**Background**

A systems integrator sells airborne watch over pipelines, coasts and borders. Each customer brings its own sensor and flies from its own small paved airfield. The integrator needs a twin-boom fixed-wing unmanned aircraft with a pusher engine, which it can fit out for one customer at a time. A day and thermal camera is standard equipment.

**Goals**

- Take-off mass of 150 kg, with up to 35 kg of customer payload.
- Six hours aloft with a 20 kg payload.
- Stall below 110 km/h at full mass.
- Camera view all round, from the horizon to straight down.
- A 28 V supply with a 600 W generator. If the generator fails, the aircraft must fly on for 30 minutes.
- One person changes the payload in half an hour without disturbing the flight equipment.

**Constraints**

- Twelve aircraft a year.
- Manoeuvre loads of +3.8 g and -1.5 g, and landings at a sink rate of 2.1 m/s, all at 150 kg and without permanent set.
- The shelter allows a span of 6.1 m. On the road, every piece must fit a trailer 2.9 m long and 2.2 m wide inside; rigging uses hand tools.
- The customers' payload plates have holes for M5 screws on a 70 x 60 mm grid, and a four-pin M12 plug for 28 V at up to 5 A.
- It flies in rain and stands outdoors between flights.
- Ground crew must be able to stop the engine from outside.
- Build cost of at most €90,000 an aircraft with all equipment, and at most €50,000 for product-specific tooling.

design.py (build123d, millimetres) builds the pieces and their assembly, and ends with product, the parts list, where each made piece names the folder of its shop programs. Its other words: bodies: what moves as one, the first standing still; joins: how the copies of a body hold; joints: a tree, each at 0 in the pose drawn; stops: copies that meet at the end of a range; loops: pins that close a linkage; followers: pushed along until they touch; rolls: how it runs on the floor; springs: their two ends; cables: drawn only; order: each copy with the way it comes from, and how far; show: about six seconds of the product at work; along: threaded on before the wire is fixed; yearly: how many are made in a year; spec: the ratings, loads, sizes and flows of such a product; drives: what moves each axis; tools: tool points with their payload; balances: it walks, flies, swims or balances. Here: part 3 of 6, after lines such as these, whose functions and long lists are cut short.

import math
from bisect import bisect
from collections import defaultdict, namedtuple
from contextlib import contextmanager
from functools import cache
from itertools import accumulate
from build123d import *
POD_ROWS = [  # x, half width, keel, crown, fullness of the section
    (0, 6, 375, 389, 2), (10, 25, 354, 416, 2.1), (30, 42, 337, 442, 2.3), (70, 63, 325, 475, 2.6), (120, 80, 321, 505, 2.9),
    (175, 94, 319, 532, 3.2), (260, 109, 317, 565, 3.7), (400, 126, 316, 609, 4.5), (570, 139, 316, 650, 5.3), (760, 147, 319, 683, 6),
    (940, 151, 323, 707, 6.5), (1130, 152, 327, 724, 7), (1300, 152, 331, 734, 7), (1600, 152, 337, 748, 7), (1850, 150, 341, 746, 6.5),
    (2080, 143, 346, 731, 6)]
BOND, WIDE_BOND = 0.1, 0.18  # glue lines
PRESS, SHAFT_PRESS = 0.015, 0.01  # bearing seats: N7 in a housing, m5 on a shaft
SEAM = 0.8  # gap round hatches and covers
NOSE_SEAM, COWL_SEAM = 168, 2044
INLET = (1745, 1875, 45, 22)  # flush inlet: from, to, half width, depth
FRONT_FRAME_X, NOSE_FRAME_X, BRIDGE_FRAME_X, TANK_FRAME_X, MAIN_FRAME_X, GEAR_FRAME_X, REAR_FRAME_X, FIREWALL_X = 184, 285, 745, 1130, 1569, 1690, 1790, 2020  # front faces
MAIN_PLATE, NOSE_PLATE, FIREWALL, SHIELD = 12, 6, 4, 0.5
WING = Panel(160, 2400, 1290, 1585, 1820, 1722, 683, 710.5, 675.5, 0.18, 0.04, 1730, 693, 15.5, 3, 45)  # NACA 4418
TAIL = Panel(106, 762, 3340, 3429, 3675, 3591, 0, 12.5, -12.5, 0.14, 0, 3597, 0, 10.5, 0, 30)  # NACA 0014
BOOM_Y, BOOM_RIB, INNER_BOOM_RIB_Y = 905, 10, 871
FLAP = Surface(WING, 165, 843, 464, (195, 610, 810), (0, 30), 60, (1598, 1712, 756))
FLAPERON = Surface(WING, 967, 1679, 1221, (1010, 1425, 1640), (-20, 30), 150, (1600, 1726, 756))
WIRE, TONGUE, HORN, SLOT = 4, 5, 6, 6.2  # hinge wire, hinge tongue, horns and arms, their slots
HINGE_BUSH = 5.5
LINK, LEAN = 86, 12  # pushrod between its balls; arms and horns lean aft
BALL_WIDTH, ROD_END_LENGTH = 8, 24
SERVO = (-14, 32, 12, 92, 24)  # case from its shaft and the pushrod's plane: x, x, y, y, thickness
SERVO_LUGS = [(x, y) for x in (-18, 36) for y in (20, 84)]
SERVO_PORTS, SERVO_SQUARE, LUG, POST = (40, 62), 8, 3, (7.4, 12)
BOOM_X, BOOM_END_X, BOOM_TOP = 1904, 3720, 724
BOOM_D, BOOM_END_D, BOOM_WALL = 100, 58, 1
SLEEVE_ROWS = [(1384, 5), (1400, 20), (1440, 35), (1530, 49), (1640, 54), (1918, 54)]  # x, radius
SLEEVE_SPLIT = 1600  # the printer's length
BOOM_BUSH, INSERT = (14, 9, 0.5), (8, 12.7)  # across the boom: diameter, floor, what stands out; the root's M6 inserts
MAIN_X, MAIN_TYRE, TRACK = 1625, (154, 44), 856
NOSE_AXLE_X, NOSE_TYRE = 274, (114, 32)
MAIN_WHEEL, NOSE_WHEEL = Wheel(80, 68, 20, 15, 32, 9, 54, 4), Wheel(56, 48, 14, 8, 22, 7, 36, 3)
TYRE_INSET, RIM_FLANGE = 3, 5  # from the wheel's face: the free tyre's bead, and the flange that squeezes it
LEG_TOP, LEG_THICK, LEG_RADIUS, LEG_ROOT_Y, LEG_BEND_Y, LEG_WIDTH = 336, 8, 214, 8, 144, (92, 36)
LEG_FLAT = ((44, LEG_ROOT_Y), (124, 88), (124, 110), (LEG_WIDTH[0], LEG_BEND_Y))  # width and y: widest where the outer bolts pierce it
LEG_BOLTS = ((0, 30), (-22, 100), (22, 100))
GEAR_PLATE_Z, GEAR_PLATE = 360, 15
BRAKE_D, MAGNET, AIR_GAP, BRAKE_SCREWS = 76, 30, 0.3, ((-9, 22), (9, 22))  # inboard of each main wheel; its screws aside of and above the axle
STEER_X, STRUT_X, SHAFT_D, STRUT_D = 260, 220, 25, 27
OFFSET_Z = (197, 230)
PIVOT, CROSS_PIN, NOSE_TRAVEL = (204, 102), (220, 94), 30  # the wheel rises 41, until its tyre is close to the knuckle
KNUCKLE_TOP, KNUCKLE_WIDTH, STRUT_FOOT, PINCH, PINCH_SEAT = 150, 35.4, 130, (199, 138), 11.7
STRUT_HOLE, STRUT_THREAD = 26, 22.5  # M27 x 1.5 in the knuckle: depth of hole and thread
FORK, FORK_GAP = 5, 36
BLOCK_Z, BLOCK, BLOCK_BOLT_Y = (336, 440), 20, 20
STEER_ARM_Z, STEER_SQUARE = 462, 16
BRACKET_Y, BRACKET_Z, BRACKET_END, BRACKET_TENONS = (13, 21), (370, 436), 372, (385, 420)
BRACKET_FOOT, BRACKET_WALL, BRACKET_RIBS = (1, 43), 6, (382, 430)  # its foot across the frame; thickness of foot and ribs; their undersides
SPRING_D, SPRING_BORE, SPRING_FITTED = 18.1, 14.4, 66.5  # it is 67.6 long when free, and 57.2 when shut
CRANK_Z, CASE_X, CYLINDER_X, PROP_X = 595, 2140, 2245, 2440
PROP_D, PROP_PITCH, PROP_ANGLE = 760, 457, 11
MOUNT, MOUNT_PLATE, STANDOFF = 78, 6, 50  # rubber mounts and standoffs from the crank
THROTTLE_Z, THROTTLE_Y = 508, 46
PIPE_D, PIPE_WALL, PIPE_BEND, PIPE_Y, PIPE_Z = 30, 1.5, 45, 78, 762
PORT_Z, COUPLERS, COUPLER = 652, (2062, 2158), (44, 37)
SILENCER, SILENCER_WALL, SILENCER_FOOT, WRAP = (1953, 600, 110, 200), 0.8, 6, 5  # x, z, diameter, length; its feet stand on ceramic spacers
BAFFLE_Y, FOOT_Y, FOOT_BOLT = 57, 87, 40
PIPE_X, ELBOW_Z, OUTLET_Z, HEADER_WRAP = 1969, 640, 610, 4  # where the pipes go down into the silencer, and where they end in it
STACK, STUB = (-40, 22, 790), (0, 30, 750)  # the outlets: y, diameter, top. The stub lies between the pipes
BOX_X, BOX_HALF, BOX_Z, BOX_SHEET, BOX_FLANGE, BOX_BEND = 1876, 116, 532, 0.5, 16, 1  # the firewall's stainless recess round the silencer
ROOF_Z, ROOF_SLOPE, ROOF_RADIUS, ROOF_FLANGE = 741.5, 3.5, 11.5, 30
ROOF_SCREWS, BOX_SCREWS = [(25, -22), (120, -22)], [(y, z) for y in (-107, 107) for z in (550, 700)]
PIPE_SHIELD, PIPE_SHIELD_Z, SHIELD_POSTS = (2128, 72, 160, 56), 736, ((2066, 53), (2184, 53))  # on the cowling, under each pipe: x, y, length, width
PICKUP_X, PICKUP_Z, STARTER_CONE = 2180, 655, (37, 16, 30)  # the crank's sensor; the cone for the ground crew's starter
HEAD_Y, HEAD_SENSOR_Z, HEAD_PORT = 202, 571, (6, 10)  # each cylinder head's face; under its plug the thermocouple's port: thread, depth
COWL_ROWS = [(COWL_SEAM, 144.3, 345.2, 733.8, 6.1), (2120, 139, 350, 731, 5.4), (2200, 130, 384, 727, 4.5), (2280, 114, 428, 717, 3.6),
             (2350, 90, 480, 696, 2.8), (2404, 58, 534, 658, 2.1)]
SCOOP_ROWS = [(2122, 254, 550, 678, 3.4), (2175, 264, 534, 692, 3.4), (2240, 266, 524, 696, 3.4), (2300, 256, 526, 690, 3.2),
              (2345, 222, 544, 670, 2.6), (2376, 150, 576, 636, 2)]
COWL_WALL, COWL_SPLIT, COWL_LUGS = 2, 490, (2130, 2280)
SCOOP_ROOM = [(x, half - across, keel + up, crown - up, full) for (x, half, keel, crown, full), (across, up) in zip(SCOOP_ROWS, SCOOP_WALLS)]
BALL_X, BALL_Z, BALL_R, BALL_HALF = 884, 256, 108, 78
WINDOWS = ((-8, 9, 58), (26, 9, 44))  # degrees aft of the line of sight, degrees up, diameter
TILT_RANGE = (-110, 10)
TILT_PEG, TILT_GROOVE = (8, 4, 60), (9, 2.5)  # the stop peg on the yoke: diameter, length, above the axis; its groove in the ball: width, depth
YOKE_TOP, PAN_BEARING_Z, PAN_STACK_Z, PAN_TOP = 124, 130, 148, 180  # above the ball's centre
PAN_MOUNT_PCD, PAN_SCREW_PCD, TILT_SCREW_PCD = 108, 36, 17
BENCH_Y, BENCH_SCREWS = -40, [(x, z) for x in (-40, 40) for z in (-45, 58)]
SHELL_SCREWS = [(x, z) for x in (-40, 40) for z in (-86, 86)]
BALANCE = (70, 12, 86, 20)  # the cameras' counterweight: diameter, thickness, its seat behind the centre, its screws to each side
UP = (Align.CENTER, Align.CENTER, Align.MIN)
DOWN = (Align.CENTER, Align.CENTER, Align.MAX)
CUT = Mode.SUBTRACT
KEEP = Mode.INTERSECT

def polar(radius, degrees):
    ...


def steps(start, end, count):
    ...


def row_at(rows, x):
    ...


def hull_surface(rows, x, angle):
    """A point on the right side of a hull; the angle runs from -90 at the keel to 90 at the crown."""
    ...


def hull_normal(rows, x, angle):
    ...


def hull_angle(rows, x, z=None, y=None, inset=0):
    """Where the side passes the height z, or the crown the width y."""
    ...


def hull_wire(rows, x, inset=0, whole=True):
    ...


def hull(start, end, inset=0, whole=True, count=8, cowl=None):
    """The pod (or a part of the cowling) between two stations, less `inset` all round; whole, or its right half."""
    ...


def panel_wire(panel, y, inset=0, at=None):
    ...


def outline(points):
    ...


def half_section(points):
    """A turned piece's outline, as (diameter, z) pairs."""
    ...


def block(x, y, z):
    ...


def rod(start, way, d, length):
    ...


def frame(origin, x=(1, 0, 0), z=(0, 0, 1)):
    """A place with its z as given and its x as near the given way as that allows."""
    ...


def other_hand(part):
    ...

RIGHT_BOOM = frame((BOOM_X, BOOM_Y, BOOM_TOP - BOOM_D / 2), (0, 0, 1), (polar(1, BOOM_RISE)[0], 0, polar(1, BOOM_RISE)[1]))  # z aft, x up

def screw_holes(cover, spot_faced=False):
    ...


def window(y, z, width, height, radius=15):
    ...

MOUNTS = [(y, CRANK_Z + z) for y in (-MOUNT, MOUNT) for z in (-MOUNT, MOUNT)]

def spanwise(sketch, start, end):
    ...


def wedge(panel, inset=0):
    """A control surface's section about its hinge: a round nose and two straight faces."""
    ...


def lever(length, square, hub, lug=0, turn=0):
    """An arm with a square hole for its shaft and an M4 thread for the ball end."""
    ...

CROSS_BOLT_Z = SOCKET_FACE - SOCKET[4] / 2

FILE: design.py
def sleeve_body(start, end, inset=0):
    """The fairing that carries a boom's line forward under the wing."""
    curved = min(end, SLEEVE_ROWS[-2][0])
    points = [(x, row_at(SLEEVE_ROWS, x)[0] - inset) for x in (start + (curved - start) * t ** 1.6 for t in steps(0, 1, 12))]
    with BuildPart(mode=Mode.PRIVATE) as body:
        with BuildSketch():
            with BuildLine():
                Spline(*points)
                Polyline(points[-1], *[(end, points[-1][1])] * (end > curved), (end, 0), (start, 0), points[0])
            make_face()
        revolve(axis=Axis.X)
    return Pos(0, BOOM_Y, BOOM_TOP - BOOM_D / 2) * Rot(-70, 0, 0) * body.part


def wing_at_boom():
    """The room that the wing needs beside a boom, with the outer panel sliding on."""
    return Solid.make_loft([panel_wire(WING, BOOM_Y - 70, -BOND), panel_wire(WING, BOOM_Y, -BOND), panel_wire(WING, BOOM_Y, -BOND, at=BOOM_Y + 70)], True)


def make_right_boom_nose():
    with BuildPart() as nose:
        add(sleeve_body(SLEEVE_ROWS[0][0], SLEEVE_SPLIT))
        add(sleeve_body(SLEEVE_ROWS[2][0], SLEEVE_SPLIT + 2, 4), mode=CUT)
        add(block((1300, 1700), (800, 1000), (WING.z - 6, 800)), mode=CUT)
        add(wing_at_boom(), mode=CUT)
    return nose.part


def make_right_boom_sleeve():
    end = SLEEVE_ROWS[-1][0]
    stub = Pos(WING.hinge, 0, WING.hinge_z) * Rot(0, WING.droop, 0) * (Plane.XZ * wedge(WING))
    with BuildPart() as sleeve:
        add(sleeve_body(SLEEVE_SPLIT, end))
        extrude(Pos(0, FLAP.end + 2, 0) * stub, amount=FLAPERON.start - FLAP.end - 4, dir=(0, 1, 0))  # the fixed trailing edge beside the boom
        add(sleeve_body(SLEEVE_SPLIT - 2, end + 2, 2.2), mode=CUT)
        add(wing_at_boom(), mode=CUT)
        add(block((1500, 1672), (800, 1000), (WING.z + 10, 800)), mode=CUT)
        add(RIGHT_BOOM * rod((-40, 0, CROSS_BOLT_Z), (-1, 0, 0), 16, 30), mode=CUT)
        add(rod((WING.hinge, FLAP.end, WING.hinge_z), (0, 1, 0), WIRE + 1, FLAPERON.start - FLAP.end), mode=CUT)  # the flap wire's way out
    return sleeve.part


def make_left_boom_nose():
    return other_hand(make_right_boom_nose())


def make_left_boom_sleeve():
    return other_hand(make_right_boom_sleeve())


# ======== Landing gear

LEG_AXLE_Y = LEG_BEND_Y + LEG_RADIUS + LEG_THICK  # the leg's outer face at the axle
LEG_CENTRE_Z = LEG_TOP - LEG_THICK - LEG_RADIUS
AXLE_SHOULDER = TRACK / 2 - MAIN_WHEEL.half - LEG_AXLE_Y


def make_main_leg():
    """At 150 kg and a sink rate of 2.1 m/s it gives 90 mm under 4.2 kN, at 1220 of its 1400 MPa."""
    root, foot = LEG_WIDTH
    with BuildPart() as leg:
        for t in steps(0, 1, 6):
            y, z = polar(1, 90 - 90 * t)
            middle = LEG_RADIUS + LEG_THICK / 2
            with BuildSketch(Plane((0, LEG_BEND_Y + y * middle, LEG_CENTRE_Z + z * middle), (1, 0, 0), (0, z, -y))):
                Rectangle(root + (foot - root) * t, LEG_THICK)
        loft()
        extrude(Plane.XY.offset(LEG_TOP - LEG_THICK) * outline([(side * width / 2, y) for side in (1, -1) for width, y in LEG_FLAT[::side]]), amount=LEG_THICK)
        add(block((-foot / 2, foot / 2), (LEG_AXLE_Y - LEG_THICK, LEG_AXLE_Y), (MAIN_TYRE[0] / 2, LEG_CENTRE_Z)))
        add(rod((0, LEG_AXLE_Y, MAIN_TYRE[0] / 2), (0, -1, 0), foot, LEG_THICK))
        add(rod((0, LEG_AXLE_Y, MAIN_TYRE[0] / 2), (0, -1, 0), 12.2, LEG_THICK), mode=CUT)
        for x, up in BRAKE_SCREWS:
            add(rod((x, LEG_AXLE_Y, MAIN_TYRE[0] / 2 + up), (0, -1, 0), 5.5, LEG_THICK), mode=CUT)
        for x, y in LEG_BOLTS:
            add(rod((x, y, LEG_TOP), (0, 0, -1), 9, LEG_THICK), mode=CUT)
    return leg.part


def make_leg_clamp():
    with BuildPart() as bar:
        with BuildSketch():
            RectangleRounded(92, 20, 4)
            with Locations([(x, 0) for x, _ in LEG_BOLTS[1:]]):
                Circle(9 / 2, mode=CUT)
        extrude(amount=6)
    return bar.part


def sleeve(outside, bore, length):
    with BuildPart() as tube:
        revolve(half_section([(bore, 0), (outside - 0.6, 0), (outside, 0.3), (outside, length - 0.3), (outside - 0.6, length), (bore, length)]), Axis.Z)
    return tube.part


def make_leg_spacer():
    return sleeve(19, 8.5, GEAR_PLATE_Z - LEG_TOP)


def make_main_axle():
    end = AXLE_SHOULDER + 2 * MAIN_WHEEL.half - 0.2
    with BuildPart() as axle:
        revolve(half_section([(0, -23), (10, -23), (12, -22), (12, 0), (26, 0), (26, AXLE_SHOULDER - 6), (19, AXLE_SHOULDER - 3), (19, AXLE_SHOULDER), (15, AXLE_SHOULDER),
                              (15, end - 0.5), (14, end), (8, end), (8, end - 16), (0, end - 16)]), Axis.Z)  # M12 stud; tapped M8
    return axle.part


def make_axle_cap():
    return sleeve(19, 8.5, 3)


ARMATURE, ARMATURE_SEAT = AXLE_SHOULDER - MAGNET - AIR_GAP, 7.5


def make_brake_magnet():
    """Centred on the axle and screwed to the leg; y is up."""
    with BuildPart() as magnet:
        revolve(half_section([(26.1, 0), (60, 0), (60, 13), (BRAKE_D, 15), (BRAKE_D, MAGNET), (40, MAGNET), (40, 14), (26.1, 14)]), Axis.Z)
        for x, up in BRAKE_SCREWS:
            add(rod((x, up, 0), (0, 0, 1), 5, 10), mode=CUT)
    return magnet.part


def make_brake_armature():
    """Screwed to the wheel; its own spring disc holds it off the magnet."""
    with BuildPart() as disc:
        Cylinder(BRAKE_D / 2, ARMATURE, align=UP)
        Hole(40 / 2)
        with Locations((0, 0, ARMATURE)):
            with PolarLocations(MAIN_WHEEL.pcd / 2, 3):
                CounterBoreHole(4.5 / 2, 8 / 2, ARMATURE - ARMATURE_SEAT)
    return disc.part


def make_main_wheel_spacer():
    return sleeve(19, 15.2, 2 * (MAIN_WHEEL.half - MAIN_WHEEL.width))


def make_nose_wheel_spacer():
    return sleeve(11, 8.2, 2 * (NOSE_WHEEL.half - NOSE_WHEEL.width))


def make_nose_axle_collar():
    return sleeve(11, 8.2, FORK_GAP / 2 - NOSE_WHEEL.half)


def rim_half(wheel):
    """Two of these, back to back, clamp the tyre; each has three screws and three threads."""
    with BuildPart() as rim:
        revolve(half_section([(wheel.outer - 3, 0), (wheel.seat, 0), (wheel.seat, wheel.half - RIM_FLANGE), (wheel.flange, wheel.half - RIM_FLANGE), (wheel.flange, wheel.half - 1), (wheel.flange - 2, wheel.half),
                              (wheel.outer + 1, wheel.half), (wheel.outer - PRESS, wheel.half - 0.5), (wheel.outer - PRESS, wheel.half - wheel.width),
                              (wheel.outer - 3, wheel.half - wheel.width)]), Axis.Z)
        with Locations((0, 0, wheel.half)):
            with PolarLocations(wheel.pcd / 2, 3):
                CounterBoreHole(wheel.screw / 2 + 0.25, wheel.screw, wheel.screw + 1)
            with PolarLocations(wheel.pcd / 2, 3, 60):
                Hole(wheel.screw / 2)  # tapped
    return rim.part


def make_main_rim():
    return rim_half(MAIN_WHEEL)


def make_nose_rim():
    return rim_half(NOSE_WHEEL)


def tyre(wheel, size):
    outside, width = size[0] / 2, size[1] / 2
    bead, flange, bore = wheel.half - TYRE_INSET, wheel.flange / 2 + 0.3, round(wheel.seat * 0.97)  # it is stretched over its seat
    with BuildPart() as rubber:
        with BuildSketch(Plane.XZ):
            with BuildLine():
                Polyline((flange, bead), (bore / 2, bead), (bore / 2, -bead), (flange, -bead))
                Spline((flange, -bead), ((flange + outside) / 2 - 2, -width), (outside - width * 0.28, -width * 0.68), (outside, 0), (outside - width * 0.28, width * 0.68), ((flange + outside) / 2 - 2, width), (flange, bead))
            make_face()
        revolve(axis=Axis.Z)
    return rubber.part


def make_main_tyre():
    return tyre(MAIN_WHEEL, MAIN_TYRE)


def make_nose_tyre():
    return tyre(NOSE_WHEEL, NOSE_TYRE)


def make_steering_block():
    with BuildPart() as bearing_block:
        with BuildSketch():
            Polygon((-22, -13), (-13, -22), (NOSE_FRAME_X - STEER_X, -30), (NOSE_FRAME_X - STEER_X, 30), (-13, 22), (-22, 13), align=None)
            Circle(28 / 2, mode=CUT)  # H7 for the bush
        extrude(amount=BLOCK / 2, both=True)
        for y in (-BLOCK_BOLT_Y, BLOCK_BOLT_Y):
            add(rod((NOSE_FRAME_X - STEER_X, y, 0), (-1, 0, 0), 6, 15), mode=CUT)  # tapped M6
    return bearing_block.part


def make_steering_shaft():
    collar, top = BLOCK_Z[0] - 1.6, STEER_ARM_Z + HORN - 0.2
    with BuildPart() as shaft:
        revolve(half_section([(0, OFFSET_Z[0]), (SHAFT_D - 1, OFFSET_Z[0]), (SHAFT_D, OFFSET_Z[0] + 0.5), (SHAFT_D, 280), (29, 283), (29, collar), (SHAFT_D - 0.04, collar),
                              (SHAFT_D - 0.04, STEER_ARM_Z), (21, STEER_ARM_Z), (21, top), (0, top)]), Axis.Z)
        with BuildSketch(Plane.XY.offset(STEER_ARM_Z)):
            Circle(SHAFT_D)
            Rectangle(STEER_SQUARE, STEER_SQUARE, mode=CUT)
        extrude(amount=HORN, mode=CUT)
        add(rod((0, 0, top), (0, 0, -1), 8, 16), mode=CUT)  # tapped M8
    return shaft.part


def make_steering_arm():
    return lever(WING.arm, STEER_SQUARE, 32)


STEER_PLANE_Z = STEER_ARM_Z + HORN + BALL_WIDTH / 2


def make_steering_bracket():
    """Tenoned into the nose frame and bonded to it by a ribbed foot; carries the steering servo on four posts."""
    aft = NOSE_FRAME_X + NOSE_PLATE
    with BuildPart() as bracket:
        with BuildSketch(Plane.XZ.offset(-BRACKET_Y[1])):
            Polygon((aft, BRACKET_Z[0]), (BRACKET_END, 380), (BRACKET_END, 460), (aft + 10, 460), (aft + 10, BRACKET_Z[1]), (aft, BRACKET_Z[1]), align=None)
            with Locations([(aft - NOSE_PLATE / 2, z) for z in BRACKET_TENONS]):
                Rectangle(NOSE_PLATE, 16)
        extrude(amount=BRACKET_Y[1] - BRACKET_Y[0])
        add(block((aft, aft + BRACKET_WALL), BRACKET_FOOT, BRACKET_Z))
        with BuildSketch(*[Plane.XY.offset(z) for z in BRACKET_RIBS]):
            Polygon((aft + BRACKET_WALL, BRACKET_Y[1]), (BRACKET_END, BRACKET_Y[1]), (aft + BRACKET_WALL, BRACKET_FOOT[1]), align=None)
        extrude(amount=BRACKET_WALL)
        for dx, dy in SERVO_LUGS:
            at = (STEER_X + LINK - dx, LUG / 2, STEER_PLANE_Z - dy)
            extrude(Plane.XZ.offset(-LUG / 2) * window(at[0], at[2], *POST, 2), amount=-BRACKET_Y[0])
            add(rod(at, (0, 1, 0), 2.3, 9.5), mode=CUT)
    return bracket.part


CLAMP_X, CLAMP_BOLT_Z = (STEER_X + STRUT_X) / 2, 8.5


def make_offset_clamp():
    """One of two halves that two screws draw onto the steering shaft and the strut."""
    with BuildPart() as half:
        with BuildSketch():
            RectangleRounded(76, 37, 8)
            Rectangle(80, 40, align=(Align.CENTER, Align.MAX), mode=CUT)
            Rectangle(80, 1, mode=CUT)
            for x, d in ((STRUT_X, STRUT_D), (STEER_X, SHAFT_D)):
                with Locations((x - CLAMP_X, 0)):
                    Circle(d / 2, mode=CUT)
        extrude(amount=(OFFSET_Z[1] - OFFSET_Z[0]) / 2, both=True)
        add(rod((0.5, 0, -CLAMP_BOLT_Z), (0, 1, 0), 6, 20), mode=CUT)  # tapped M6
        add(rod((0.5, 0, CLAMP_BOLT_Z), (0, 1, 0), 6.6, 20), mode=CUT)
        add(rod((0.5, 12.5, CLAMP_BOLT_Z), (0, 1, 0), 11, 10), mode=CUT)
    return half.part


PLUNGER_TOP = STRUT_FOOT + 2
STRUT_BORE = 19


def make_nose_strut():
    """Screwed into the knuckle, which preloads the spring; the pinch screw locks the thread."""
    top, seat = OFFSET_Z[1], PLUNGER_TOP + SPRING_FITTED
    with BuildPart() as strut:
        revolve(half_section([(STRUT_BORE, STRUT_FOOT), (STRUT_D - 1, STRUT_FOOT), (STRUT_D, STRUT_FOOT + 0.5), (STRUT_D, top - 0.5), (STRUT_D - 1, top), (0, top), (0, seat), (STRUT_BORE, seat)]), Axis.Z)
    return strut.part


def make_plunger():
    foot = CROSS_PIN[1] + 4
    with BuildPart() as plunger:
        revolve(half_section([(0, foot), (12.9, foot), (13.9, foot + 0.5), (13.9, PLUNGER_TOP - 6), (STRUT_BORE - 0.3, PLUNGER_TOP - 6), (STRUT_BORE - 0.3, PLUNGER_TOP),
                              (13.9, PLUNGER_TOP), (13.9, PLUNGER_TOP + 24), (11.9, PLUNGER_TOP + 26), (0, PLUNGER_TOP + 26)]), Axis.Z)
    return plunger.part


def make_nose_spring():
    """Friction rings, which damp two thirds of their work. The wheel lifts off its stop at 120 N and meets the other at 1050 N, after 25 J."""
    return plain_ring(SPRING_BORE, SPRING_D, SPRING_FITTED)


def knuckle_face():
    """The knuckle's side; the fork's cross pin swings in its notch, whose flanks are the stops."""
    reach = math.dist(PIVOT, CROSS_PIN)
    low = math.degrees(math.atan2(CROSS_PIN[1] - PIVOT[1], CROSS_PIN[0] - PIVOT[0]))
    spot = lambda radius, angle, aside=0: tuple(p + r + s for p, r, s in zip(PIVOT, polar(radius, angle), polar(aside, angle + 90)))
    high = low + NOSE_TRAVEL
    with BuildSketch(mode=Mode.PRIVATE) as side:
        Polygon((191, KNUCKLE_TOP), (191, 100), (198, 88), (214, 83), (222, 88), (229.5, 113), (237, 131), (237, KNUCKLE_TOP), align=None)
        SlotCenterPoint([(a + b) / 2 for a, b in zip(spot(reach, low), spot(reach, high))], spot(reach, high), 8, mode=CUT)
        Polygon(spot(reach, low, -4), spot(reach + 20, low, -4), spot(reach + 20, high, 4), spot(reach, high, 4), align=None, mode=CUT)
    return side.sketch


SLIT = (2, 50, 185, 141)  # width, the saw's diameter, and where its centre stops


def make_knuckle():
    with BuildPart() as knuckle:
        extrude(Plane.XZ * knuckle_face(), amount=KNUCKLE_WIDTH / 2, both=True)
        add(rod((STRUT_X, 0, KNUCKLE_TOP), (0, 0, -1), STRUT_D, STRUT_THREAD), mode=CUT)  # tapped M27 x 1.5
        add(rod((STRUT_X, 0, KNUCKLE_TOP), (0, 0, -1), STRUT_D - 1.5, STRUT_HOLE), mode=CUT)
        add(rod((STRUT_X, 0, CROSS_PIN[1] + 3), (0, 0, 1), 14, 30), mode=CUT)
        add(rod((PIVOT[0], -20, PIVOT[1]), (0, 1, 0), 8.05, 40), mode=CUT)
        add(rod((PINCH[0], 0, PINCH[1]), (0, 1, 0), 6, 20), mode=CUT)  # tapped M6
        add(rod((PINCH[0], 0, PINCH[1]), (0, -1, 0), 6.6, 20), mode=CUT)
        add(rod((PINCH[0], -PINCH_SEAT, PINCH[1]), (0, -1, 0), 11, 10), mode=CUT)
        with BuildSketch(Plane.XZ):
            SlotCenterPoint((SLIT[2], SLIT[3] + 20), SLIT[2:], SLIT[1])
        extrude(amount=SLIT[0] / 2, both=True, mode=CUT)
    return knuckle.part


FORK_PINS = (PIVOT, CROSS_PIN, (NOSE_AXLE_X, NOSE_TYRE[0] / 2))


def make_fork_plate():
    with BuildPart() as plate:
        with BuildSketch():
            for a, b in zip(FORK_PINS, FORK_PINS[1:]):
                SlotCenterPoint(((a[0] + b[0]) / 2, (a[1] + b[1]) / 2), b, 20)
            with Locations(FORK_PINS):
                Circle(5.2 / 2, mode=CUT)
        extrude(amount=FORK / 2, both=True)
    return plate.part


def make_fork_pin():
    half = FORK_GAP / 2
    with BuildPart() as pin:
        revolve(half_section([(5, -half), (7.4, -half), (8, 0.3 - half), (8, half - 0.3), (7.4, half), (5, half)]), Axis.Z)  # tapped M5 from both ends
    return pin.part


# ======== Engine, exhaust and cowling

SHIELD_X = FIREWALL_X + FIREWALL + SHIELD
PLATE_X = SHIELD_X + 20
STANDOFFS = [(y, CRANK_Z + z) for y in (-STANDOFF, STANDOFF) for z in (-STANDOFF, STANDOFF)]
HUB_X, HUB_PCD, PROP_HUB = PROP_X - 20, 52, 40
FLANGE_SCREW = 26
THROTTLE_POSTS = [(CYLINDER_X - LINK + dx, THROTTLE_Y - dy) for dx, dy in SERVO_LUGS]


def along_x(points):
    """A turned outline, as (diameter, x) pairs, on the crank's axis."""
    return Pos(0, 0, CRANK_Z) * (Plane.XY * outline([(x, d / 2) for d, x in points]))


CRANK_AXIS = Axis((0, 0, CRANK_Z), (1, 0, 0))

def make_engine():
    """Two-stroke boxer twin with its carburettor; sold as a unit."""
    with BuildPart() as case:
        revolve(along_x([(30.4, CASE_X - 26), (44, CASE_X - 26), (44, CASE_X), (104, CASE_X), (104, 2305), (62, 2345), (54, 2398), (30.4, 2398)]), CRANK_AXIS)
        with BuildSketch(Plane.YZ.offset(CASE_X)):
            add(window(0, CRANK_Z, 2 * STANDOFF + 22, 2 * STANDOFF + 22, 11))
            with Locations((0, CRANK_Z)):
                Circle(40, mode=CUT)
            with Locations(STANDOFFS):
                Circle(8 / 2, mode=CUT)
        extrude(amount=18)
        for side in (-1, 1):
            add(rod((CYLINDER_X, side * 36, CRANK_Z), (0, side, 0), 70, HEAD_Y - 36))
            add(rod((CYLINDER_X, side * 200, CRANK_Z), (0, side, 0), 22, 38))  # plug and cap
            extrude(Plane.XY.offset(PORT_Z) * window(CYLINDER_X, side * PIPE_Y, 40, 70, 16), amount=-40)
            for y, d in ((0, PIPE_D - 3), (-FLANGE_SCREW, 6), (FLANGE_SCREW, 6)):
                add(rod((CYLINDER_X, side * PIPE_Y + y, PORT_Z), (0, 0, -1), d, 16), mode=CUT)
        add(rod((PICKUP_X, 0, PICKUP_Z), (0, 0, -1), 18, 20))
        add(rod((PICKUP_X, 0, PICKUP_Z), (0, 0, -1), 8, 16), mode=CUT)  # for the crank's sensor
        add(block((CYLINDER_X - 20, CYLINDER_X + 20), (-22, 22), (THROTTLE_Z - 18, CRANK_Z - 40)))  # carburettor
        add(rod((CYLINDER_X + 20, 0, THROTTLE_Z + 4), (1, 0, 0), 50, 40))  # air filter
        add(rod((CYLINDER_X, -16, THROTTLE_Z), (0, 1, 0), 8.1, 50), mode=CUT)
        add(block((CASE_X - 5, CASE_X + 61), (-44, 32), (THROTTLE_Z + 14, THROTTLE_Z + 27)))  # pad for the throttle servo
        add(block((CASE_X + 18, CASE_X + 61), (-20, 20), (THROTTLE_Z + 20, CRANK_Z - 40)))
        for x, y in THROTTLE_POSTS:
            add(rod((x, y, THROTTLE_Z + LUG / 2), (0, 0, 1), 7.4, 14))
            add(rod((x, y, THROTTLE_Z + LUG / 2), (0, 0, 1), 3, 10), mode=CUT)
        add([spanwise(window(CYLINDER_X, CRANK_Z, 96, 96, 24), side * y - 1.5, side * y + 1.5) for side in (-1, 1) for y in range(120, 201, 10)])  # cooling fins
        add([rod((CYLINDER_X, side * HEAD_Y, HEAD_SENSOR_Z), (0, -side, 0), *HEAD_PORT) for side in (-1, 1)], mode=CUT)
    return case.part


def crank_flat(height):
    """The flat on the crank's front end, which drives the generator."""
    return block((CASE_X - 46.2, CASE_X - 30), (-6, 6), (CRANK_Z + height, CRANK_Z + 11))


def make_crankshaft():
    with BuildPart() as crank:
        revolve(along_x([(8, CASE_X - 46), (20, CASE_X - 46), (20, CASE_X - 30), (30, CASE_X - 30), (30, HUB_X - 18), (72, HUB_X - 18), (72, HUB_X), (20, HUB_X),
                         (20, HUB_X + 20), (0, HUB_X + 20), (0, CASE_X - 28), (8, CASE_X - 28)]), CRANK_AXIS)
        add(crank_flat(9), mode=CUT)
        for angle in range(0, 360, 60):
            y, z = polar(HUB_PCD / 2, angle + PROP_ANGLE)
            add(rod((HUB_X, y, CRANK_Z + z), (-1, 0, 0), 8, 18), mode=CUT)
    return crank.part


def make_throttle_lever():
    """The carburettor's own shaft and lever, in the coordinates of a horn."""
    tip = polar(TAIL.arm, 90 - LEAN)
    with BuildPart() as shaft:
        with BuildSketch(Plane.XZ.offset(-BALL_WIDTH / 2 - HORN)):
            SlotCenterPoint((tip[0] / 2, tip[1] / 2), tip, 12)
            with Locations(tip):
                Circle(4 / 2, mode=CUT)
        extrude(amount=HORN)
        add(rod((0, BALL_WIDTH / 2 + HORN, 0), (0, 1, 0), 8, THROTTLE_Y + 15.9 - BALL_WIDTH / 2 - HORN))
    return shaft.part


def make_generator_stator():
    with BuildPart() as stator:
        revolve(along_x([(43.96, CASE_X - 24), (78, CASE_X - 24), (78, CASE_X - 4), (60, CASE_X - 4), (60, CASE_X), (43.96, CASE_X)]), CRANK_AXIS)  # pressed on the crankcase's spigot
    return stator.part


def make_generator_rotor():
    with BuildPart() as bell:
        revolve(along_x([(8.5, CASE_X - 51), (60, CASE_X - 51), (92, CASE_X - 38), (92, CASE_X - 8), (79.2, CASE_X - 8), (79.2, CASE_X - 30), (20, CASE_X - 30), (20, CASE_X - 46.2), (8.5, CASE_X - 46.2)]), CRANK_AXIS)
        add(crank_flat(9.02))
    return bell.part


def make_engine_plate():
    with BuildPart() as plate:
        with BuildSketch():
            add(window(0, CRANK_Z, 2 * MOUNT + 30, 2 * MOUNT + 30, 15))
            add(window(0, CRANK_Z, 76, 76, 20), mode=CUT)
            for y, z in (polar(MOUNT + 22, a) for a in (0, 90, 180, 270)):
                add(window(y, CRANK_Z + z, *((60, 100) if abs(y) > 1 else (100, 60)), 25), mode=CUT)
            with Locations(MOUNTS + STANDOFFS):
                Circle(8.5 / 2, mode=CUT)
        extrude(amount=MOUNT_PLATE)
    return plate.part


def make_engine_standoff():
    return sleeve(16, 8.5, CASE_X - PLATE_X - MOUNT_PLATE)


def make_propeller():
    """Two blades, 30 x 18 inch; z is its axis, x runs along a blade. It pushes when it turns clockwise, seen from behind."""
    stations = ((36, 46, 32), (80, 58, 20), (150, 66, 11), (240, 58, 8), (330, 40, 5), (PROP_D / 2, 16, 2.5))  # radius, chord, thickness
    with BuildPart() as propeller:
        Cylinder(42, PROP_HUB)
        for turn in (0, 180):
            for radius, chord, thick in stations:
                with BuildSketch(Plane((Rot(0, 0, turn) * Plane.YZ.offset(radius - 12 * (radius < 40)).location))):
                    Ellipse(chord / 2, thick / 2, rotation=math.degrees(math.atan(PROP_PITCH / math.tau / radius)) * (radius > 40))
            loft()
        Hole(20.1 / 2)
        with PolarLocations(HUB_PCD / 2, 6):
            Hole(8.3 / 2)
    return propeller.part


def make_propeller_washer():
    """Its cone takes the rubber cup of the ground crew's starter."""
    foot, tip, length = STARTER_CONE
    with BuildPart() as plate:
        revolve(half_section([(10, 0), (70, 0), (70, 6), (foot, 6), (foot, 14), (tip, 14 + length), (10, 14 + length)]), Axis.Z)
        with PolarLocations(HUB_PCD / 2, 6):
            Hole(8.5 / 2)
    return plate.part


def elbow(leg, reach):
    """An exhaust pipe that rises from the origin and turns toward +x."""
    with BuildPart() as pipe:
        with BuildLine(Plane.XZ):
            FilletPolyline((0, 0), (0, leg), (reach, leg), radius=PIPE_BEND)
        with BuildSketch():
            Circle(PIPE_D / 2)
            Circle(PIPE_D / 2 - PIPE_WALL, mode=CUT)
        sweep()
    return pipe.part


SILENCER_PIPES = ((-PIPE_Y, PIPE_D), STACK[:2], STUB[:2], (PIPE_Y, PIPE_D))  # y, diameter
HEADER, FRONT_ELBOW = (PIPE_Z - PORT_Z, CYLINDER_X - COUPLERS[1] - 1), (PIPE_Z - ELBOW_Z, COUPLERS[0] - 1 - PIPE_X)


def make_header():
    return elbow(*HEADER)


def make_front_elbow():
    return elbow(*FRONT_ELBOW)


def tube(outside, wall, length):
    with BuildPart() as pipe:
        Cylinder(outside / 2, length, align=UP)
        Hole(outside / 2 - wall)
    return pipe.part


def make_middle_pipe():
    return tube(PIPE_D, PIPE_WALL, COUPLERS[1] - COUPLERS[0] - 2)


def make_header_flange():
    with BuildPart() as flange:
        with BuildSketch():
            RectangleRounded(40, 70, 16)
            Circle(PIPE_D / 2 + 0.15, mode=CUT)
            with Locations((0, -FLANGE_SCREW), (0, FLANGE_SCREW)):
                Circle(6.6 / 2, mode=CUT)
        extrude(amount=4)
    return flange.part


def make_coupler():
    return sleeve(COUPLER[1], PIPE_D - 0.04, COUPLER[0])


def make_band_clamp():
    with BuildPart() as clamp:
        Cylinder(COUPLER[1] / 2 + 1, 8)
        with Locations((COUPLER[1] / 2 + 2, 0, 0)):
            Box(5, 12, 8)
        Hole(COUPLER[1] / 2)
    return clamp.part


def make_header_wrap():
    """Keeps the header's heat from the cowling's edge."""
    return tube(PIPE_D + 2 * HEADER_WRAP, HEADER_WRAP, HEADER[0] - PIPE_BEND - 9)


def make_pipe_shield():
    """Stands on posts between a pipe and the cowling."""
    x, y, length, width = PIPE_SHIELD
    with BuildPart() as sheet:
        with BuildSketch():
            add(window(x, y, length, width, 8))
            with Locations(SHIELD_POSTS):
                Circle(3.4 / 2, mode=CUT)
        extrude(amount=1 / 2, both=True)
    return sheet.part


def silencer_shell(outside, wall, length, play):
    """z runs across the aircraft, x up, y aft."""
    with BuildPart() as can:
        Cylinder(outside / 2, length)
        Hole(outside / 2 - wall)
        for z, d in SILENCER_PIPES:
            add(rod((0, PIPE_X - SILENCER[0], z), (1, 0, 0), d + play, outside), mode=CUT)
    return can.part


def make_silencer_can():
    """1.8 litres in three chambers; its outlets of 930 mm2 hold the back pressure near 4 kPa."""
    return silencer_shell(SILENCER[2], SILENCER_WALL, SILENCER[3], 0.2)


def make_insulating_wrap():
    """Tape, wound on the can between its feet and wired."""
    return silencer_shell(SILENCER[2] + 2 * WRAP, WRAP, 2 * FOOT_Y - 22, 1)


def make_silencer_end():
    with BuildPart() as disc:
        Cylinder(SILENCER[2] / 2, SILENCER_WALL, align=UP)
    return disc.part


def make_silencer_baffle():
    with BuildPart() as disc:
        Cylinder(SILENCER[2] / 2 - SILENCER_WALL - 0.1, SILENCER_WALL, align=UP)
        with PolarLocations(38, 12):
            Hole(10 / 2)
    return disc.part


def make_silencer_stub():
    return tube(STUB[1], 1, STUB[2] - OUTLET_Z)


def make_silencer_stack():
    return tube(STACK[1], 1, STACK[2] - OUTLET_Z)


def make_silencer_foot():
    with BuildPart() as foot:
        with BuildSketch():
            RectangleRounded(18, 2 * FOOT_BOLT + 18, 4)
            with Locations((0, -FOOT_BOLT), (0, FOOT_BOLT)):
                Circle(6 / 2, mode=CUT)  # tapped M6
        extrude(amount=SILENCER_FOOT)
    return foot.part


# ---- The silencer's box, which puts it on the engine's side of the firewall. Air comes in by the deck's inlet and leaves into the cowling

ROOF = Pos(BOX_X, 0, ROOF_Z) * Rot(0, ROOF_SLOPE, 0)
ROOF_LENGTH = (FIREWALL_X - BOX_X - 1, COWL_SEAM - BOX_X)  # of its flanges, and of its middle
ROOF_HOLES = [(PIPE_X - BOX_X + 5 * (abs(y) == PIPE_Y), y, d + 8 + 8 * (abs(y) == PIPE_Y), d + 8) for y, d in SILENCER_PIPES]  # x, y, length, width
BOX_NUTS = [ROOF * frame((x, side * BOX_HALF, z), (1, 0, 0), (0, side, 0)) for x, z in ROOF_SCREWS for side in (-1, 1)]
INLET_FLOOR = row_at(POD_ROWS, INLET[1])[2] - INLET[3]


def under_roof(inset):
    """The room under the roof's outer face, less an inset, in the roof's coordinates."""
    half = BOX_HALF + BOX_SHEET - inset
    return extrude(Plane.YZ.offset(-40) * window(0, -150, 2 * half, 300 - 2 * inset, ROOF_RADIUS + BOX_SHEET - inset), amount=260, dir=(1, 0, 0), mode=Mode.PRIVATE)


def make_silencer_box():
    length, middle = FIREWALL_X - BOX_X, (FIREWALL_X + BOX_X) / 2
    with BuildPart() as box:
        with BuildSketch(Plane.XY.offset(BOX_Z)):
            add(window(middle, 0, length, 2 * BOX_HALF, BOX_BEND + BOX_SHEET))
            add(window(middle, 0, length - 2 * BOX_SHEET, 2 * (BOX_HALF - BOX_SHEET), BOX_BEND), mode=CUT)
            with Locations((FIREWALL_X, 0)):
                Rectangle(10, 2 * (BOX_HALF - BOX_FLANGE), mode=CUT)
        extrude(amount=ROOF_Z - BOX_Z)
        add(ROOF * block((-40, 200), (-200, 200), (-ROOF_RADIUS - BOX_SHEET, 40)).cut(under_roof(BOX_SHEET + BOND) & block((-40, 5), (3 - BOX_HALF, BOX_HALF - 3), (-40, 0))), mode=CUT)
        add(block((BOX_X - 1, BOX_X + 2), (-INLET[2], INLET[2]), (INLET_FLOOR, 800)), mode=CUT)
        add([place * rod((0, 0, -2), (0, 0, 1), 6, 4) for place in BOX_NUTS], mode=CUT)
        add([rod((FIREWALL_X - 2, y, z), (1, 0, 0), 6, 4) for y, z in BOX_SCREWS], mode=CUT)
    return box.part


def make_box_floor():
    with BuildPart() as floor:
        with BuildSketch():
            add(window((FIREWALL_X + BOX_X - 1) / 2, 0, FIREWALL_X - BOX_X + 1, 2 * BOX_HALF + 2, 2))
        extrude(amount=BOX_SHEET)
    return floor.part


def make_box_roof():
    flat = BOX_HALF - ROOF_RADIUS - 0.5
    with BuildPart() as roof:
        add(under_roof(0))
        add(under_roof(BOX_SHEET), mode=CUT)
        add(block((0, ROOF_LENGTH[0]), (-200, 200), (-ROOF_FLANGE, 1)), mode=KEEP)
        add(block(ROOF_LENGTH, (-flat, flat), (-BOX_SHEET, 0)))
        for hole in ROOF_HOLES:
            extrude(window(*hole, 30), amount=2, both=True, mode=CUT)
        for x, z in ROOF_SCREWS:
            add(rod((x, -200, z), (0, 1, 0), 4.5, 400), mode=CUT)
    return roof.part


def make_ceramic_spacer():
    return sleeve(16, 6.6, FIREWALL_X - SILENCER[0] - SILENCER[2] / 2 - SILENCER_FOOT)


def make_grommet():
    wall = FIREWALL + SHIELD
    with BuildPart() as grommet:
        revolve(half_section([(20, -2), (27, -2), (28.5, 0), (26, 0), (26, wall), (31, wall), (31, wall + 2), (20, wall + 2)]), Axis.Z)
    return grommet.part


@cache
def seam_screws():
    """Screws that tie the right cowl to lugs on the lower one; z points out of the spot face."""
    angles = [(x, hull_angle(COWL_ROWS, x, COWL_SPLIT + 12)) for x in COWL_LUGS]
    return [frame(hull_surface(COWL_ROWS, x, angle), (1, 0, 0), hull_normal(COWL_ROWS, x, angle)) * Pos(0, 0, -0.3) for x, angle in angles]


@cache
def cowl_shell():
    start, end = COWL_SEAM + SEAM, COWL_ROWS[-1][0]
    with BuildPart(mode=Mode.PRIVATE) as shell:
        add(hull(COWL_SEAM, end, 0, True, 10, "cowl"))
        add(hull(COWL_SEAM, end, COWL_WALL, True, 10, "cowl"), mode=CUT)
        add(block((start, end - 1), (-300, 300), (300, 800)), mode=KEEP)
        add(screw_holes("cowl", True), mode=CUT)
    return shell.part


def hood(inset):
    """The small inlet on the cowling's shoulder."""
    rows = ((2078, 113, 706, 21), (2120, 108, 704, 21), (2165, 98, 700, 16), (2215, 80, 694, 8))  # x, y, z, radius
    return Solid.make_loft([Wire.make_circle(r - inset, Plane((x - inset * (x < 2100), y, z), (0, -0.6, -0.8), (1, 0, 0))) for x, y, z, r in rows])


@cache
def make_right_cowl():
    start, end = SCOOP_ROWS[0][0], SCOOP_ROWS[-1][0]
    with BuildPart(mode=Mode.PRIVATE) as scoops:
        add(hull(start + 2, end - 6, 0, True, 10, "scoop"))
        add(hull(start + 1, end - 10, 0, True, 10, "scoop room"), mode=CUT)
        extrude(Face(hull_wire(SCOOP_ROOM, end - 10)), amount=10, dir=(1, 0, 0), mode=CUT)  # the air's way out
        add(block((start, end), (30, 300), (300, 800)), mode=KEEP)
        add(hood(0).cut(hood(COWL_WALL)))
        add(hull(COWL_SEAM, COWL_ROWS[-1][0], COWL_WALL / 2, True, 10, "cowl"), mode=CUT)
    with BuildPart() as cowl:
        add(cowl_shell())
        add(block((COWL_SEAM, 2500), (0.2, 300), (COWL_SPLIT + 0.2, 800)), mode=KEEP)
        extrude(Plane.XZ.offset(-60) * window(CYLINDER_X - 5, CRANK_Z + 10, 130, 122, 20), amount=-100, mode=CUT)  # the cylinder's way into the scoop
        add(rod((2125, 108, 703), (0, -1, -0.6), 20, 26), mode=CUT)
        add(scoops.part)
        extrude(Plane.XY.offset(670) * window(CYLINDER_X - 5, 0, 82, 2 * PIPE_Y + 68, 26), amount=100, mode=CUT)  # the headers come up here
        for x, y in SHIELD_POSTS:
            skin_z = hull_surface(COWL_ROWS, x, hull_angle(COWL_ROWS, x, y=y)).Z
            add(rod((x, y, PIPE_SHIELD_Z), (0, 0, -1), 9, max(PIPE_SHIELD_Z - skin_z + 3, 11)))
            add(rod((x, y, PIPE_SHIELD_Z), (0, 0, -1), 2.3, 9.5), mode=CUT)
        for place in seam_screws():
            add(place * rod((0, 0, -4), (0, 0, 1), 3.4, 5), mode=CUT)
            add(place * rod((0, 0, 0), (0, 0, 1), 7, 2), mode=CUT)
    return cowl.part


def make_left_cowl():
    return other_hand(make_right_cowl())


def make_lower_cowl():
    inside = lambda inset: hull(COWL_SEAM, COWL_ROWS[-1][0], inset, True, 10, "cowl")
    with BuildPart(mode=Mode.PRIVATE) as lugs:
        add([place * block((-7, 7), (-6, 28), (-10, 0)) for place in seam_screws()])
        add(inside(COWL_WALL / 2), mode=KEEP)
        add(block((2100, 2320), (40, 200), (COWL_SPLIT - 0.5, 540)).cut(inside(COWL_WALL + BOND)), mode=CUT)
        add([place * rod((0, 0, 0), (0, 0, -1), 2.3, 11) for place in seam_screws()], mode=CUT)
    with BuildPart() as cowl:
        add(cowl_shell())
        add(block((COWL_SEAM, 2500), (-300, 300), (300, COWL_SPLIT - 0.2)), mode=KEEP)
        add([lugs.part, lugs.part.mirror(Plane.XZ)])
        for x in (2230, 2260, 2290):
            extrude(Plane.XY.offset(380) * window(x, 0, 16, 90), amount=85, mode=CUT)  # outlet louvres
    return cowl.part


# ======== Camera turret, about the ball's centre

BALL_WALL, YOKE_R, YOKE_GAP, GLASS = 3, 110, 80, 3
TILT_STACK, TILT_BEARING = 50, 69  # from the centre, along the tilt axis
CAMERAS = {"thermal": (-15, 17, 44, 28, 48, 20), "day": (46, 17, 34, 24, 28, 12)}  # x, z, body, its depth, lens, its length
TILT_DRIVER = (0, -42, 52, 40, 14)  # x, z, width, height, depth


def window_place(aft, up, d):
    way = Vector(polar(1, aft)[1] * polar(1, up)[0], -polar(1, aft)[0] * polar(1, up)[0], polar(1, up)[1])
    return frame(way * (math.sqrt(BALL_R ** 2 - d * d / 4) - GLASS - 0.5), (1, 0, 0), way)


def ball_body(inset=0):
    with BuildPart(mode=Mode.PRIVATE) as ball:
        Sphere(BALL_R - inset, rotation=(0, 90, 0))
        Box(2 * (BALL_HALF - inset * 4 / 3), 300, 300, mode=KEEP)
    return ball.part


def tilt_groove():
    """In the ball's flank, as y and z: its ends are the tilt stops, and the yoke's peg enters it from above."""
    (peg, _, radius), width = TILT_PEG, TILT_GROOVE[0]
    play = math.degrees((width - peg) / 2 / radius)
    with BuildSketch(mode=Mode.PRIVATE) as groove:
        with BuildLine(mode=Mode.PRIVATE):
            path = CenterArc((0, 0), radius, 90 + TILT_RANGE[0] + play, TILT_RANGE[1] - TILT_RANGE[0] - 2 * play)
        SlotArc(path, width)
        with Locations((0, radius)):
            Rectangle(width, BALL_R - radius, align=(Align.CENTER, Align.MIN))
    return groove.sketch


def ball_half(side, posts):
    with BuildPart(mode=Mode.PRIVATE) as half:
        add(ball_body())
        add(ball_body(BALL_WALL).cut(*posts), mode=CUT)
        add(block((-120, 120), sorted((side * 0.05, side * 120)), (-120, 120)), mode=KEEP)
        add(rod((-100, 0, 0), (1, 0, 0), 44.2, 200), mode=CUT)
        extrude(Plane.YZ.offset(BALL_HALF) * tilt_groove(), amount=TILT_GROOVE[1], both=True, mode=CUT)
    return half.part


def make_ball_front():
    posts = [rod((x, 1, z), (0, -1, 0), 9, 110) for x, z in SHELL_SCREWS] + [rod((x, BENCH_Y, z), (0, -1, 0), 9, 70) for x, z in BENCH_SCREWS]
    posts += [window_place(*w) * rod((0, 0, -2), (0, 0, 1), w[2] + 5, 20) for w in WINDOWS]
    with BuildPart() as shell:
        add(ball_half(-1, posts))
        for w in WINDOWS:
            add(window_place(*w) * rod((0, 0, 0), (0, 0, 1), w[2] + 0.3, 20), mode=CUT)
            add(window_place(*w) * rod((0, 0, -4), (0, 0, 1), w[2] - 5, 5), mode=CUT)
        for y, screws in ((0, SHELL_SCREWS), (BENCH_Y, BENCH_SCREWS)):
            for x, z in screws:
                add(rod((x, y, z), (0, -1, 0), 2.3, 10), mode=CUT)
    return shell.part


def make_ball_rear():
    with BuildPart() as shell:
        add(ball_half(1, [rod((x, -1, z), (0, 1, 0), 11, 110) for x, z in SHELL_SCREWS] + [rod((x, BALANCE[2], 0), (0, 1, 0), 10, 30) for x in (-BALANCE[3], BALANCE[3])]))
        for x in (-BALANCE[3], BALANCE[3]):
            add(rod((x, BALANCE[2], 0), (0, 1, 0), 2.3, 12), mode=CUT)
        for x, z in SHELL_SCREWS:
            add(rod((x, 0, z), (0, 1, 0), 3.4, 5), mode=CUT)
            add(rod((x, 3, z), (0, 1, 0), 7.4, 80), mode=CUT)
    return shell.part


def make_counterweight():
    """Balances the cameras about the tilt axis, which has no gearing and no brake."""
    with BuildPart() as disc:
        Cylinder(BALANCE[0] / 2, BALANCE[1], align=UP)
        with Locations((-BALANCE[3], 0), (BALANCE[3], 0)):
            Hole(3.4 / 2)
    return disc.part


def pane(d):
    with BuildPart() as glass:
        Cylinder(d / 2, GLASS, align=UP)
    return glass.part


def make_thermal_window():
    return pane(WINDOWS[0][2])


def make_day_window():
    return pane(WINDOWS[1][2])


def bench_holes():
    return [(x + side * (size / 2 - 6), z) for x, z, size, *_ in (*CAMERAS.values(), TILT_DRIVER) for side in (-1, 1)]


def make_sensor_bench():
    with BuildPart() as plate:
        with BuildSketch():
            RectangleRounded(134, 136, 30)
            with Locations(bench_holes() + BENCH_SCREWS):
                Circle(3.4 / 2, mode=CUT)
            with Locations([(x, z) for x, z, *_ in (*CAMERAS.values(), TILT_DRIVER)]):
                Circle(12 / 2, mode=CUT)  # their leads
        extrude(amount=3)
    return plate.part


def bench_unit(size, height, depth, lens=0, length=0):
    with BuildPart() as unit:
        Box(size, height, depth, align=UP)
        fillet(unit.edges().filter_by(Axis.Z), 3)
        if lens:
            add(rod((0, 0, depth), (0, 0, 1), lens, length))
        for side in (-1, 1):
            add(rod((side * (size / 2 - 6), 0, 0), (0, 0, 1), 3, 7), mode=CUT)
    return unit.part


def make_thermal_camera():
    return bench_unit(CAMERAS["thermal"][2], *CAMERAS["thermal"][2:])


def make_day_camera():
    return bench_unit(CAMERAS["day"][2], *CAMERAS["day"][2:])


def make_tilt_driver():
    return bench_unit(*TILT_DRIVER[2:])


def make_tilt_housing():
    seat = TILT_STACK + 10
    with BuildPart() as housing:
        revolve(half_section([(61, 44), (66, 44), (66, BALL_HALF - 4.2), (44, BALL_HALF - 4.2), (44, BALL_HALF), (34, BALL_HALF), (34, TILT_BEARING + 7), (37 - PRESS, TILT_BEARING + 7),
                              (37 - PRESS, TILT_BEARING - 1.5), (38, TILT_BEARING - 2), (57.5, TILT_BEARING - 2), (57.5, seat), (60.05, seat), (60.05, 44.5)]), Axis.Z)
    return housing.part


def make_tilt_shaft():
    seat, end = TILT_STACK + 10, YOKE_GAP - 0.05
    with BuildPart() as shaft:
        revolve(half_section([(9, 47), (32, 47), (32.95, 47.5), (32.95, seat), (36, seat), (36, seat + 3), (28, seat + 5), (28, TILT_BEARING), (25 + SHAFT_PRESS, TILT_BEARING), (25 + SHAFT_PRESS, end - 0.5), (24, end), (9, end)]), Axis.Z)
        for angle in (0, 120, 240):
            add(rod((*polar(TILT_SCREW_PCD / 2, angle), end), (0, 0, -1), 3, 8), mode=CUT)  # tapped M3
    return shaft.part


def make_yoke():
    roof = YOKE_TOP - 8

    def drum(radius, top):
        with BuildPart(mode=Mode.PRIVATE) as body:
            with BuildSketch(Plane.YZ):
                with BuildLine():
                    Polyline((0, -radius), (0, top), (radius, top), (radius, 0))
                    RadiusArc((radius, 0), (0, -radius), radius)
                make_face()
            revolve(axis=Axis.Z)
        return body.part

    with BuildPart() as yoke:
        add(drum(YOKE_R, YOKE_TOP))
        add(block((-YOKE_GAP, YOKE_GAP), (-120, 120), (-120, 66)), mode=CUT)
        for span in ((-120, -YOKE_GAP - 5), (-YOKE_GAP, YOKE_GAP), (YOKE_GAP + 5, 120)):
            add(drum(YOKE_R - 2.5, roof) & block(span, (-120, 120), (-120, 130)), mode=CUT)
        add(rod((0, 0, YOKE_TOP), (0, 0, 1), 54, PAN_BEARING_Z - YOKE_TOP))
        add(rod((YOKE_GAP, 0, TILT_PEG[2]), (-1, 0, 0), *TILT_PEG[:2]))
        add(rod((0, 0, roof), (0, 0, 1), 24, 20), mode=CUT)
        for angle in (45, 135, 225, 315):
            add(rod((*polar(PAN_SCREW_PCD / 2, angle), roof), (0, 0, 1), 4.5, 20), mode=CUT)
        for side in (-1, 1):
            add(block(sorted((side * (YOKE_GAP - 1), side * (YOKE_GAP + 6))), (-10, 10), (roof - 22, roof)), mode=CUT)  # the cable's way into the arm
            add(rod((side * (YOKE_GAP - 1), 0, 0), (side, 0, 0), 9, 7), mode=CUT)
            for angle in (0, 120, 240):
                z, y = polar(TILT_SCREW_PCD / 2, angle)
                add(rod((side * (YOKE_GAP - 1), y, -z), (side, 0, 0), 3.4, 7), mode=CUT)
                add(rod((side * (YOKE_GAP + 6), y, -z), (side, 0, 0), 6.5, 30), mode=CUT)
    return yoke.part


PAN_ENCODER_Z, PAN_COVER = PAN_STACK_Z + 18, 3


def make_pan_shaft():
    foot = PAN_BEARING_Z + 0.1
    with BuildPart() as shaft:
        revolve(half_section([(24, foot), (49, foot), (50 + SHAFT_PRESS, foot + 0.5), (50 + SHAFT_PRESS, PAN_BEARING_Z + 8), (54, PAN_BEARING_Z + 8), (54, PAN_BEARING_Z + 11), (44, PAN_BEARING_Z + 12), (44, PAN_STACK_Z),
                              (39.95, PAN_STACK_Z), (39.95, PAN_ENCODER_Z), (32.95, PAN_ENCODER_Z), (32.95, PAN_ENCODER_Z + 7), (32, PAN_ENCODER_Z + 7.5), (24, PAN_ENCODER_Z + 7.5)]), Axis.Z)
        for angle in (45, 135, 225, 315):
            add(rod((*polar(PAN_SCREW_PCD / 2, angle), foot), (0, 0, 1), 4, 9), mode=CUT)  # tapped M4
    return shaft.part


def make_pan_housing():
    foot = PAN_BEARING_Z - 3
    with BuildPart() as housing:
        revolve(half_section([(62, foot), (77, foot), (78, foot + 0.5), (78, PAN_TOP - 6), (124, PAN_TOP - 6), (124, PAN_TOP), (71, PAN_TOP), (70.05, PAN_TOP - 0.5), (70.05, PAN_STACK_Z),
                              (67, PAN_STACK_Z), (67, PAN_BEARING_Z + 9), (66.05, PAN_BEARING_Z + 8.5), (66.05, PAN_BEARING_Z), (62, PAN_BEARING_Z)]), Axis.Z)
        with Locations((0, 0, PAN_TOP)):
            with PolarLocations(PAN_MOUNT_PCD / 2, 4, 45):
                Hole(4.5 / 2, 6)
        add(rod((0, -30, PAN_STACK_Z + 14), (0, -1, 0), 6, 12), mode=CUT)  # the motor's leads
    return housing.part


def make_pan_cover():
    top = PAN_TOP + PAN_COVER
    with BuildPart() as cover:
        revolve(half_section([(60.05, PAN_ENCODER_Z), (69, PAN_ENCODER_Z), (69.95, PAN_ENCODER_Z + 0.5), (69.95, PAN_TOP), (124, PAN_TOP), (124, top), (24.2, top), (24.2, PAN_TOP - 3),
                              (44, PAN_TOP - 3), (44, PAN_ENCODER_Z + 6), (60.05, PAN_ENCODER_Z + 6)]), Axis.Z)
        with Locations((0, 0, top)):
            with PolarLocations(PAN_MOUNT_PCD / 2, 4, 45):
                Hole(4.5 / 2, 4)
            with Locations((0, -26.5)):
                Hole(6 / 2, 12)  # the encoder's lead
    return cover.part


def ring(points):
    with BuildPart() as part:
        revolve(half_section(points), Axis.Z)
    return part.part


def plain_ring(bore, outside, width):
    return ring([(bore, 0), (outside, 0), (outside, width), (bore, width)])


def stator(outside, gap, ends):
    """A frameless motor's stack, 10 long, with its end windings."""
    return ring([(gap, 0), (gap + 2, 0), (gap + 2, -ends), (outside - 4.5, -ends), (outside - 4.5, 0), (outside, 0), (outside, 10), (outside - 4.5, 10), (outside - 4.5, 10 + ends), (gap + 2, 10 + ends), (gap + 2, 10), (gap, 10)])


def make_pan_stator():
    return stator(70, 51, 5)


def make_pan_rotor():
    return plain_ring(40, 49.8, 10)


def make_tilt_stator():
    return stator(60, 43, 4.5)


def make_tilt_rotor():
    return plain_ring(33, 41.8, 10)


def make_encoder_reader():
    return plain_ring(42, 60, 6)


def make_encoder_ring():
    return plain_ring(33, 41, 6)


def make_slip_ring_case():
    return ring([(8.2, -24), (22, -24), (22, 0), (40, 0), (40, 2.5), (0, 2.5), (0, -10), (8.2, -10)])


def make_slip_ring_rotor():
    return ring([(0, -34), (23.9, -34), (23.9, -25), (8, -25), (8, -10.2), (0, -10.2)])


def make_pan_bearing_inner():
    return plain_ring(50, 55.6, 8)


def make_pan_bearing_outer():
    return ring([(55.8, 0.5), (60.4, 0.5), (60.4, 0), (66, 0), (66, 8), (60.4, 8), (60.4, 7.5), (55.8, 7.5)])


# ======== Bought units and standard parts, to their catalogue sizes

def make_servo_case():
    """y runs along the output shaft, from the pushrod's plane."""
    x0, x1, y0, y1, thick = SERVO
    with BuildPart() as case:
        add(block((x0, x1), (y0, y1), (-thick / 2, thick / 2)))
        chamfer(case.edges().filter_by(Axis.Y), 2)
        for x, y in SERVO_LUGS:
            with BuildSketch(Plane.XY.offset(-LUG / 2)):
                with Locations((x, y)):
                    RectangleRounded(9, 10, 2)
                    Circle(3.2 / 2, mode=CUT)
            extrude(amount=LUG)
        add(rod((0, y0, 0), (0, 1, 0), 10.1, 10), mode=CUT)
    return case.part


def make_servo_output():
    face = BALL_WIDTH / 2 + HORN
    with BuildPart() as output:
        add(rod((0, face, 0), (0, 1, 0), 13, SERVO[2] - face - 0.2))
        add(rod((0, face, 0), (0, 1, 0), 10, SERVO[2] - face + 9.9))
        with BuildSketch(Plane.XZ.offset(-face)):
            RectangleRounded(SERVO_SQUARE, SERVO_SQUARE, 1)
        extrude(amount=HORN - 0.2)
        add(rod((0, 0, 0), (0, 1, 0), 5, 15), mode=CUT)
    return output.part


def make_rod_end():
    """The ball's bore runs along y, the shank down -z."""
    with BuildPart() as eye:
        Cylinder(7, 6, rotation=(90, 0, 0))
        add(rod((0, 0, -ROD_END_LENGTH), (0, 0, 1), 7.4, ROD_END_LENGTH - 6))
        add(rod((0, 0, -ROD_END_LENGTH), (0, 0, 1), 4, 13), mode=CUT)
        Sphere(4.85, rotation=(90, 0, 0), mode=CUT)
    return eye.part


def make_rod_end_ball():
    with BuildPart() as ball:
        Sphere(4.8, rotation=(90, 0, 0))
        Box(10, BALL_WIDTH, 10, mode=KEEP)
        Cylinder(2, BALL_WIDTH, rotation=(90, 0, 0), mode=CUT)
    return ball.part


def make_pushrod():
    with BuildPart() as stud:
        Cylinder(2, 60, align=DOWN)
    return stud.part


SOCKET_HEADS = {3: (5.5, 2.5), 4: (7, 3), 5: (8.5, 4), 6: (10, 5), 8: (13, 6)}  # ISO 4762: head, key
BUTTON_HEADS = {3: (5.7, 1.65, 2), 4: (7.6, 2.2, 2.5), 5: (9.5, 2.75, 3), 6: (10.5, 3.3, 4), 8: (14, 4.4, 5)}  # ISO 7380: head, height, key


def screw(head, d, length, key):
    """A head's outline on a plain shank, with its hexagon socket."""
    top = max(z for _, z in head)
    with BuildPart() as part:
        revolve(half_section([(0, -length), (d * 0.8, -length), (d, d * 0.1 - length), *head, (0, top)]), Axis.Z)
        with BuildSketch(Plane.XY.offset(top)):
            RegularPolygon(key / 2, 6, major_radius=False)
        extrude(amount=-key * 0.5, mode=CUT)
    return part.part


def cap_screw(d, length):
    head, key = SOCKET_HEADS[d]
    return screw([(d, 0), (head, 0), (head, d * 0.9), (head - d * 0.18, d)], d, length, key)


def button_screw(d, length):
    head, height, key = BUTTON_HEADS[d]
    return screw([(d, 0), (head, 0), (head, height * 0.15), (head * 0.9, height * 0.4), (head * 0.7, height * 0.75), (head * 0.45, height)], d, length, key)


def countersunk_screw(d, length):
    return screw([(d, -0.62 * d), (2.24 * d, 0)], d, length, d * 2 / 3)


def tapping_screw(d, length):
    return screw([(d, 0), (5.6, 0), (5.6, 1.4), (4, 2.4)], d, length, 2)


def nut(d, flats, height):
    with BuildPart() as part:
        with BuildSketch():
            RegularPolygon(flats / 2, 6, major_radius=False)
            Circle(d / 2, mode=CUT)
        extrude(amount=height)
    return part.part


def dowel(d, length):
    return ring([(0, 0), (d * 0.8, 0), (d, d * 0.1), (d, length - d * 0.1), (d * 0.8, length), (0, length)])


def bearing_inner(bore, outside, width):
    return plain_ring(bore, bore + (outside - bore) * 0.32, width)


def bearing_outer(bore, outside, width):
    shield, lip = bore + (outside - bore) * 0.32 + 0.2, outside - (outside - bore) * 0.3
    return ring([(shield, 0.3), (lip, 0.3), (lip, 0), (outside, 0), (outside, width), (lip, width), (lip, width - 0.3), (shield, width - 0.3)])


def make_steering_bush():
    return ring([(25, -10), (28, -10), (28, 0), (35, 0), (35, 1.5), (25, 1.5)])


def make_insert():
    """As melted in: its knurl of 8.5 is drawn at the size of the hole."""
    d, length = INSERT
    return ring([(6, -length), (d, -length), (d, 0), (6, 0)])


def make_hinge_bush():
    return ring([(WIRE + 0.05, -TONGUE / 2), (HINGE_BUSH, -TONGUE / 2), (HINGE_BUSH, TONGUE / 2), (WIRE + 0.05, TONGUE / 2)])


def make_rivet_nut():
    return ring([(4, -10), (6, -10), (6, 0), (4, 0)])


def set_screw(d, length):
    with BuildPart() as part:
        revolve(half_section([(0, -length), (d * 0.67, -length), (d, d * 0.17 - length), (d, 0), (0, 0)]), Axis.Z)
        with BuildSketch():
            RegularPolygon(d / 4, 6, major_radius=False)
        extrude(amount=-d / 2, mode=CUT)
    return part.part


def make_crank_sensor():
    return ring([(0, -14), (8, -14), (8, 0), (13, 0), (13, 6), (8, 6), (8, 12), (0, 12)])


def make_head_sensor():
    return ring([(0, -8), (HEAD_PORT[0], -8), (HEAD_PORT[0], 0), (11, 0), (11, 5), (5, 5), (5, 10), (0, 10)])


def rubber_mount(d, height, thread, stud, depth):
    return ring([(0, -stud), (thread, -stud), (thread, 0), (d, 0), (d, height), (thread, height), (thread, height - depth), (0, height - depth)])
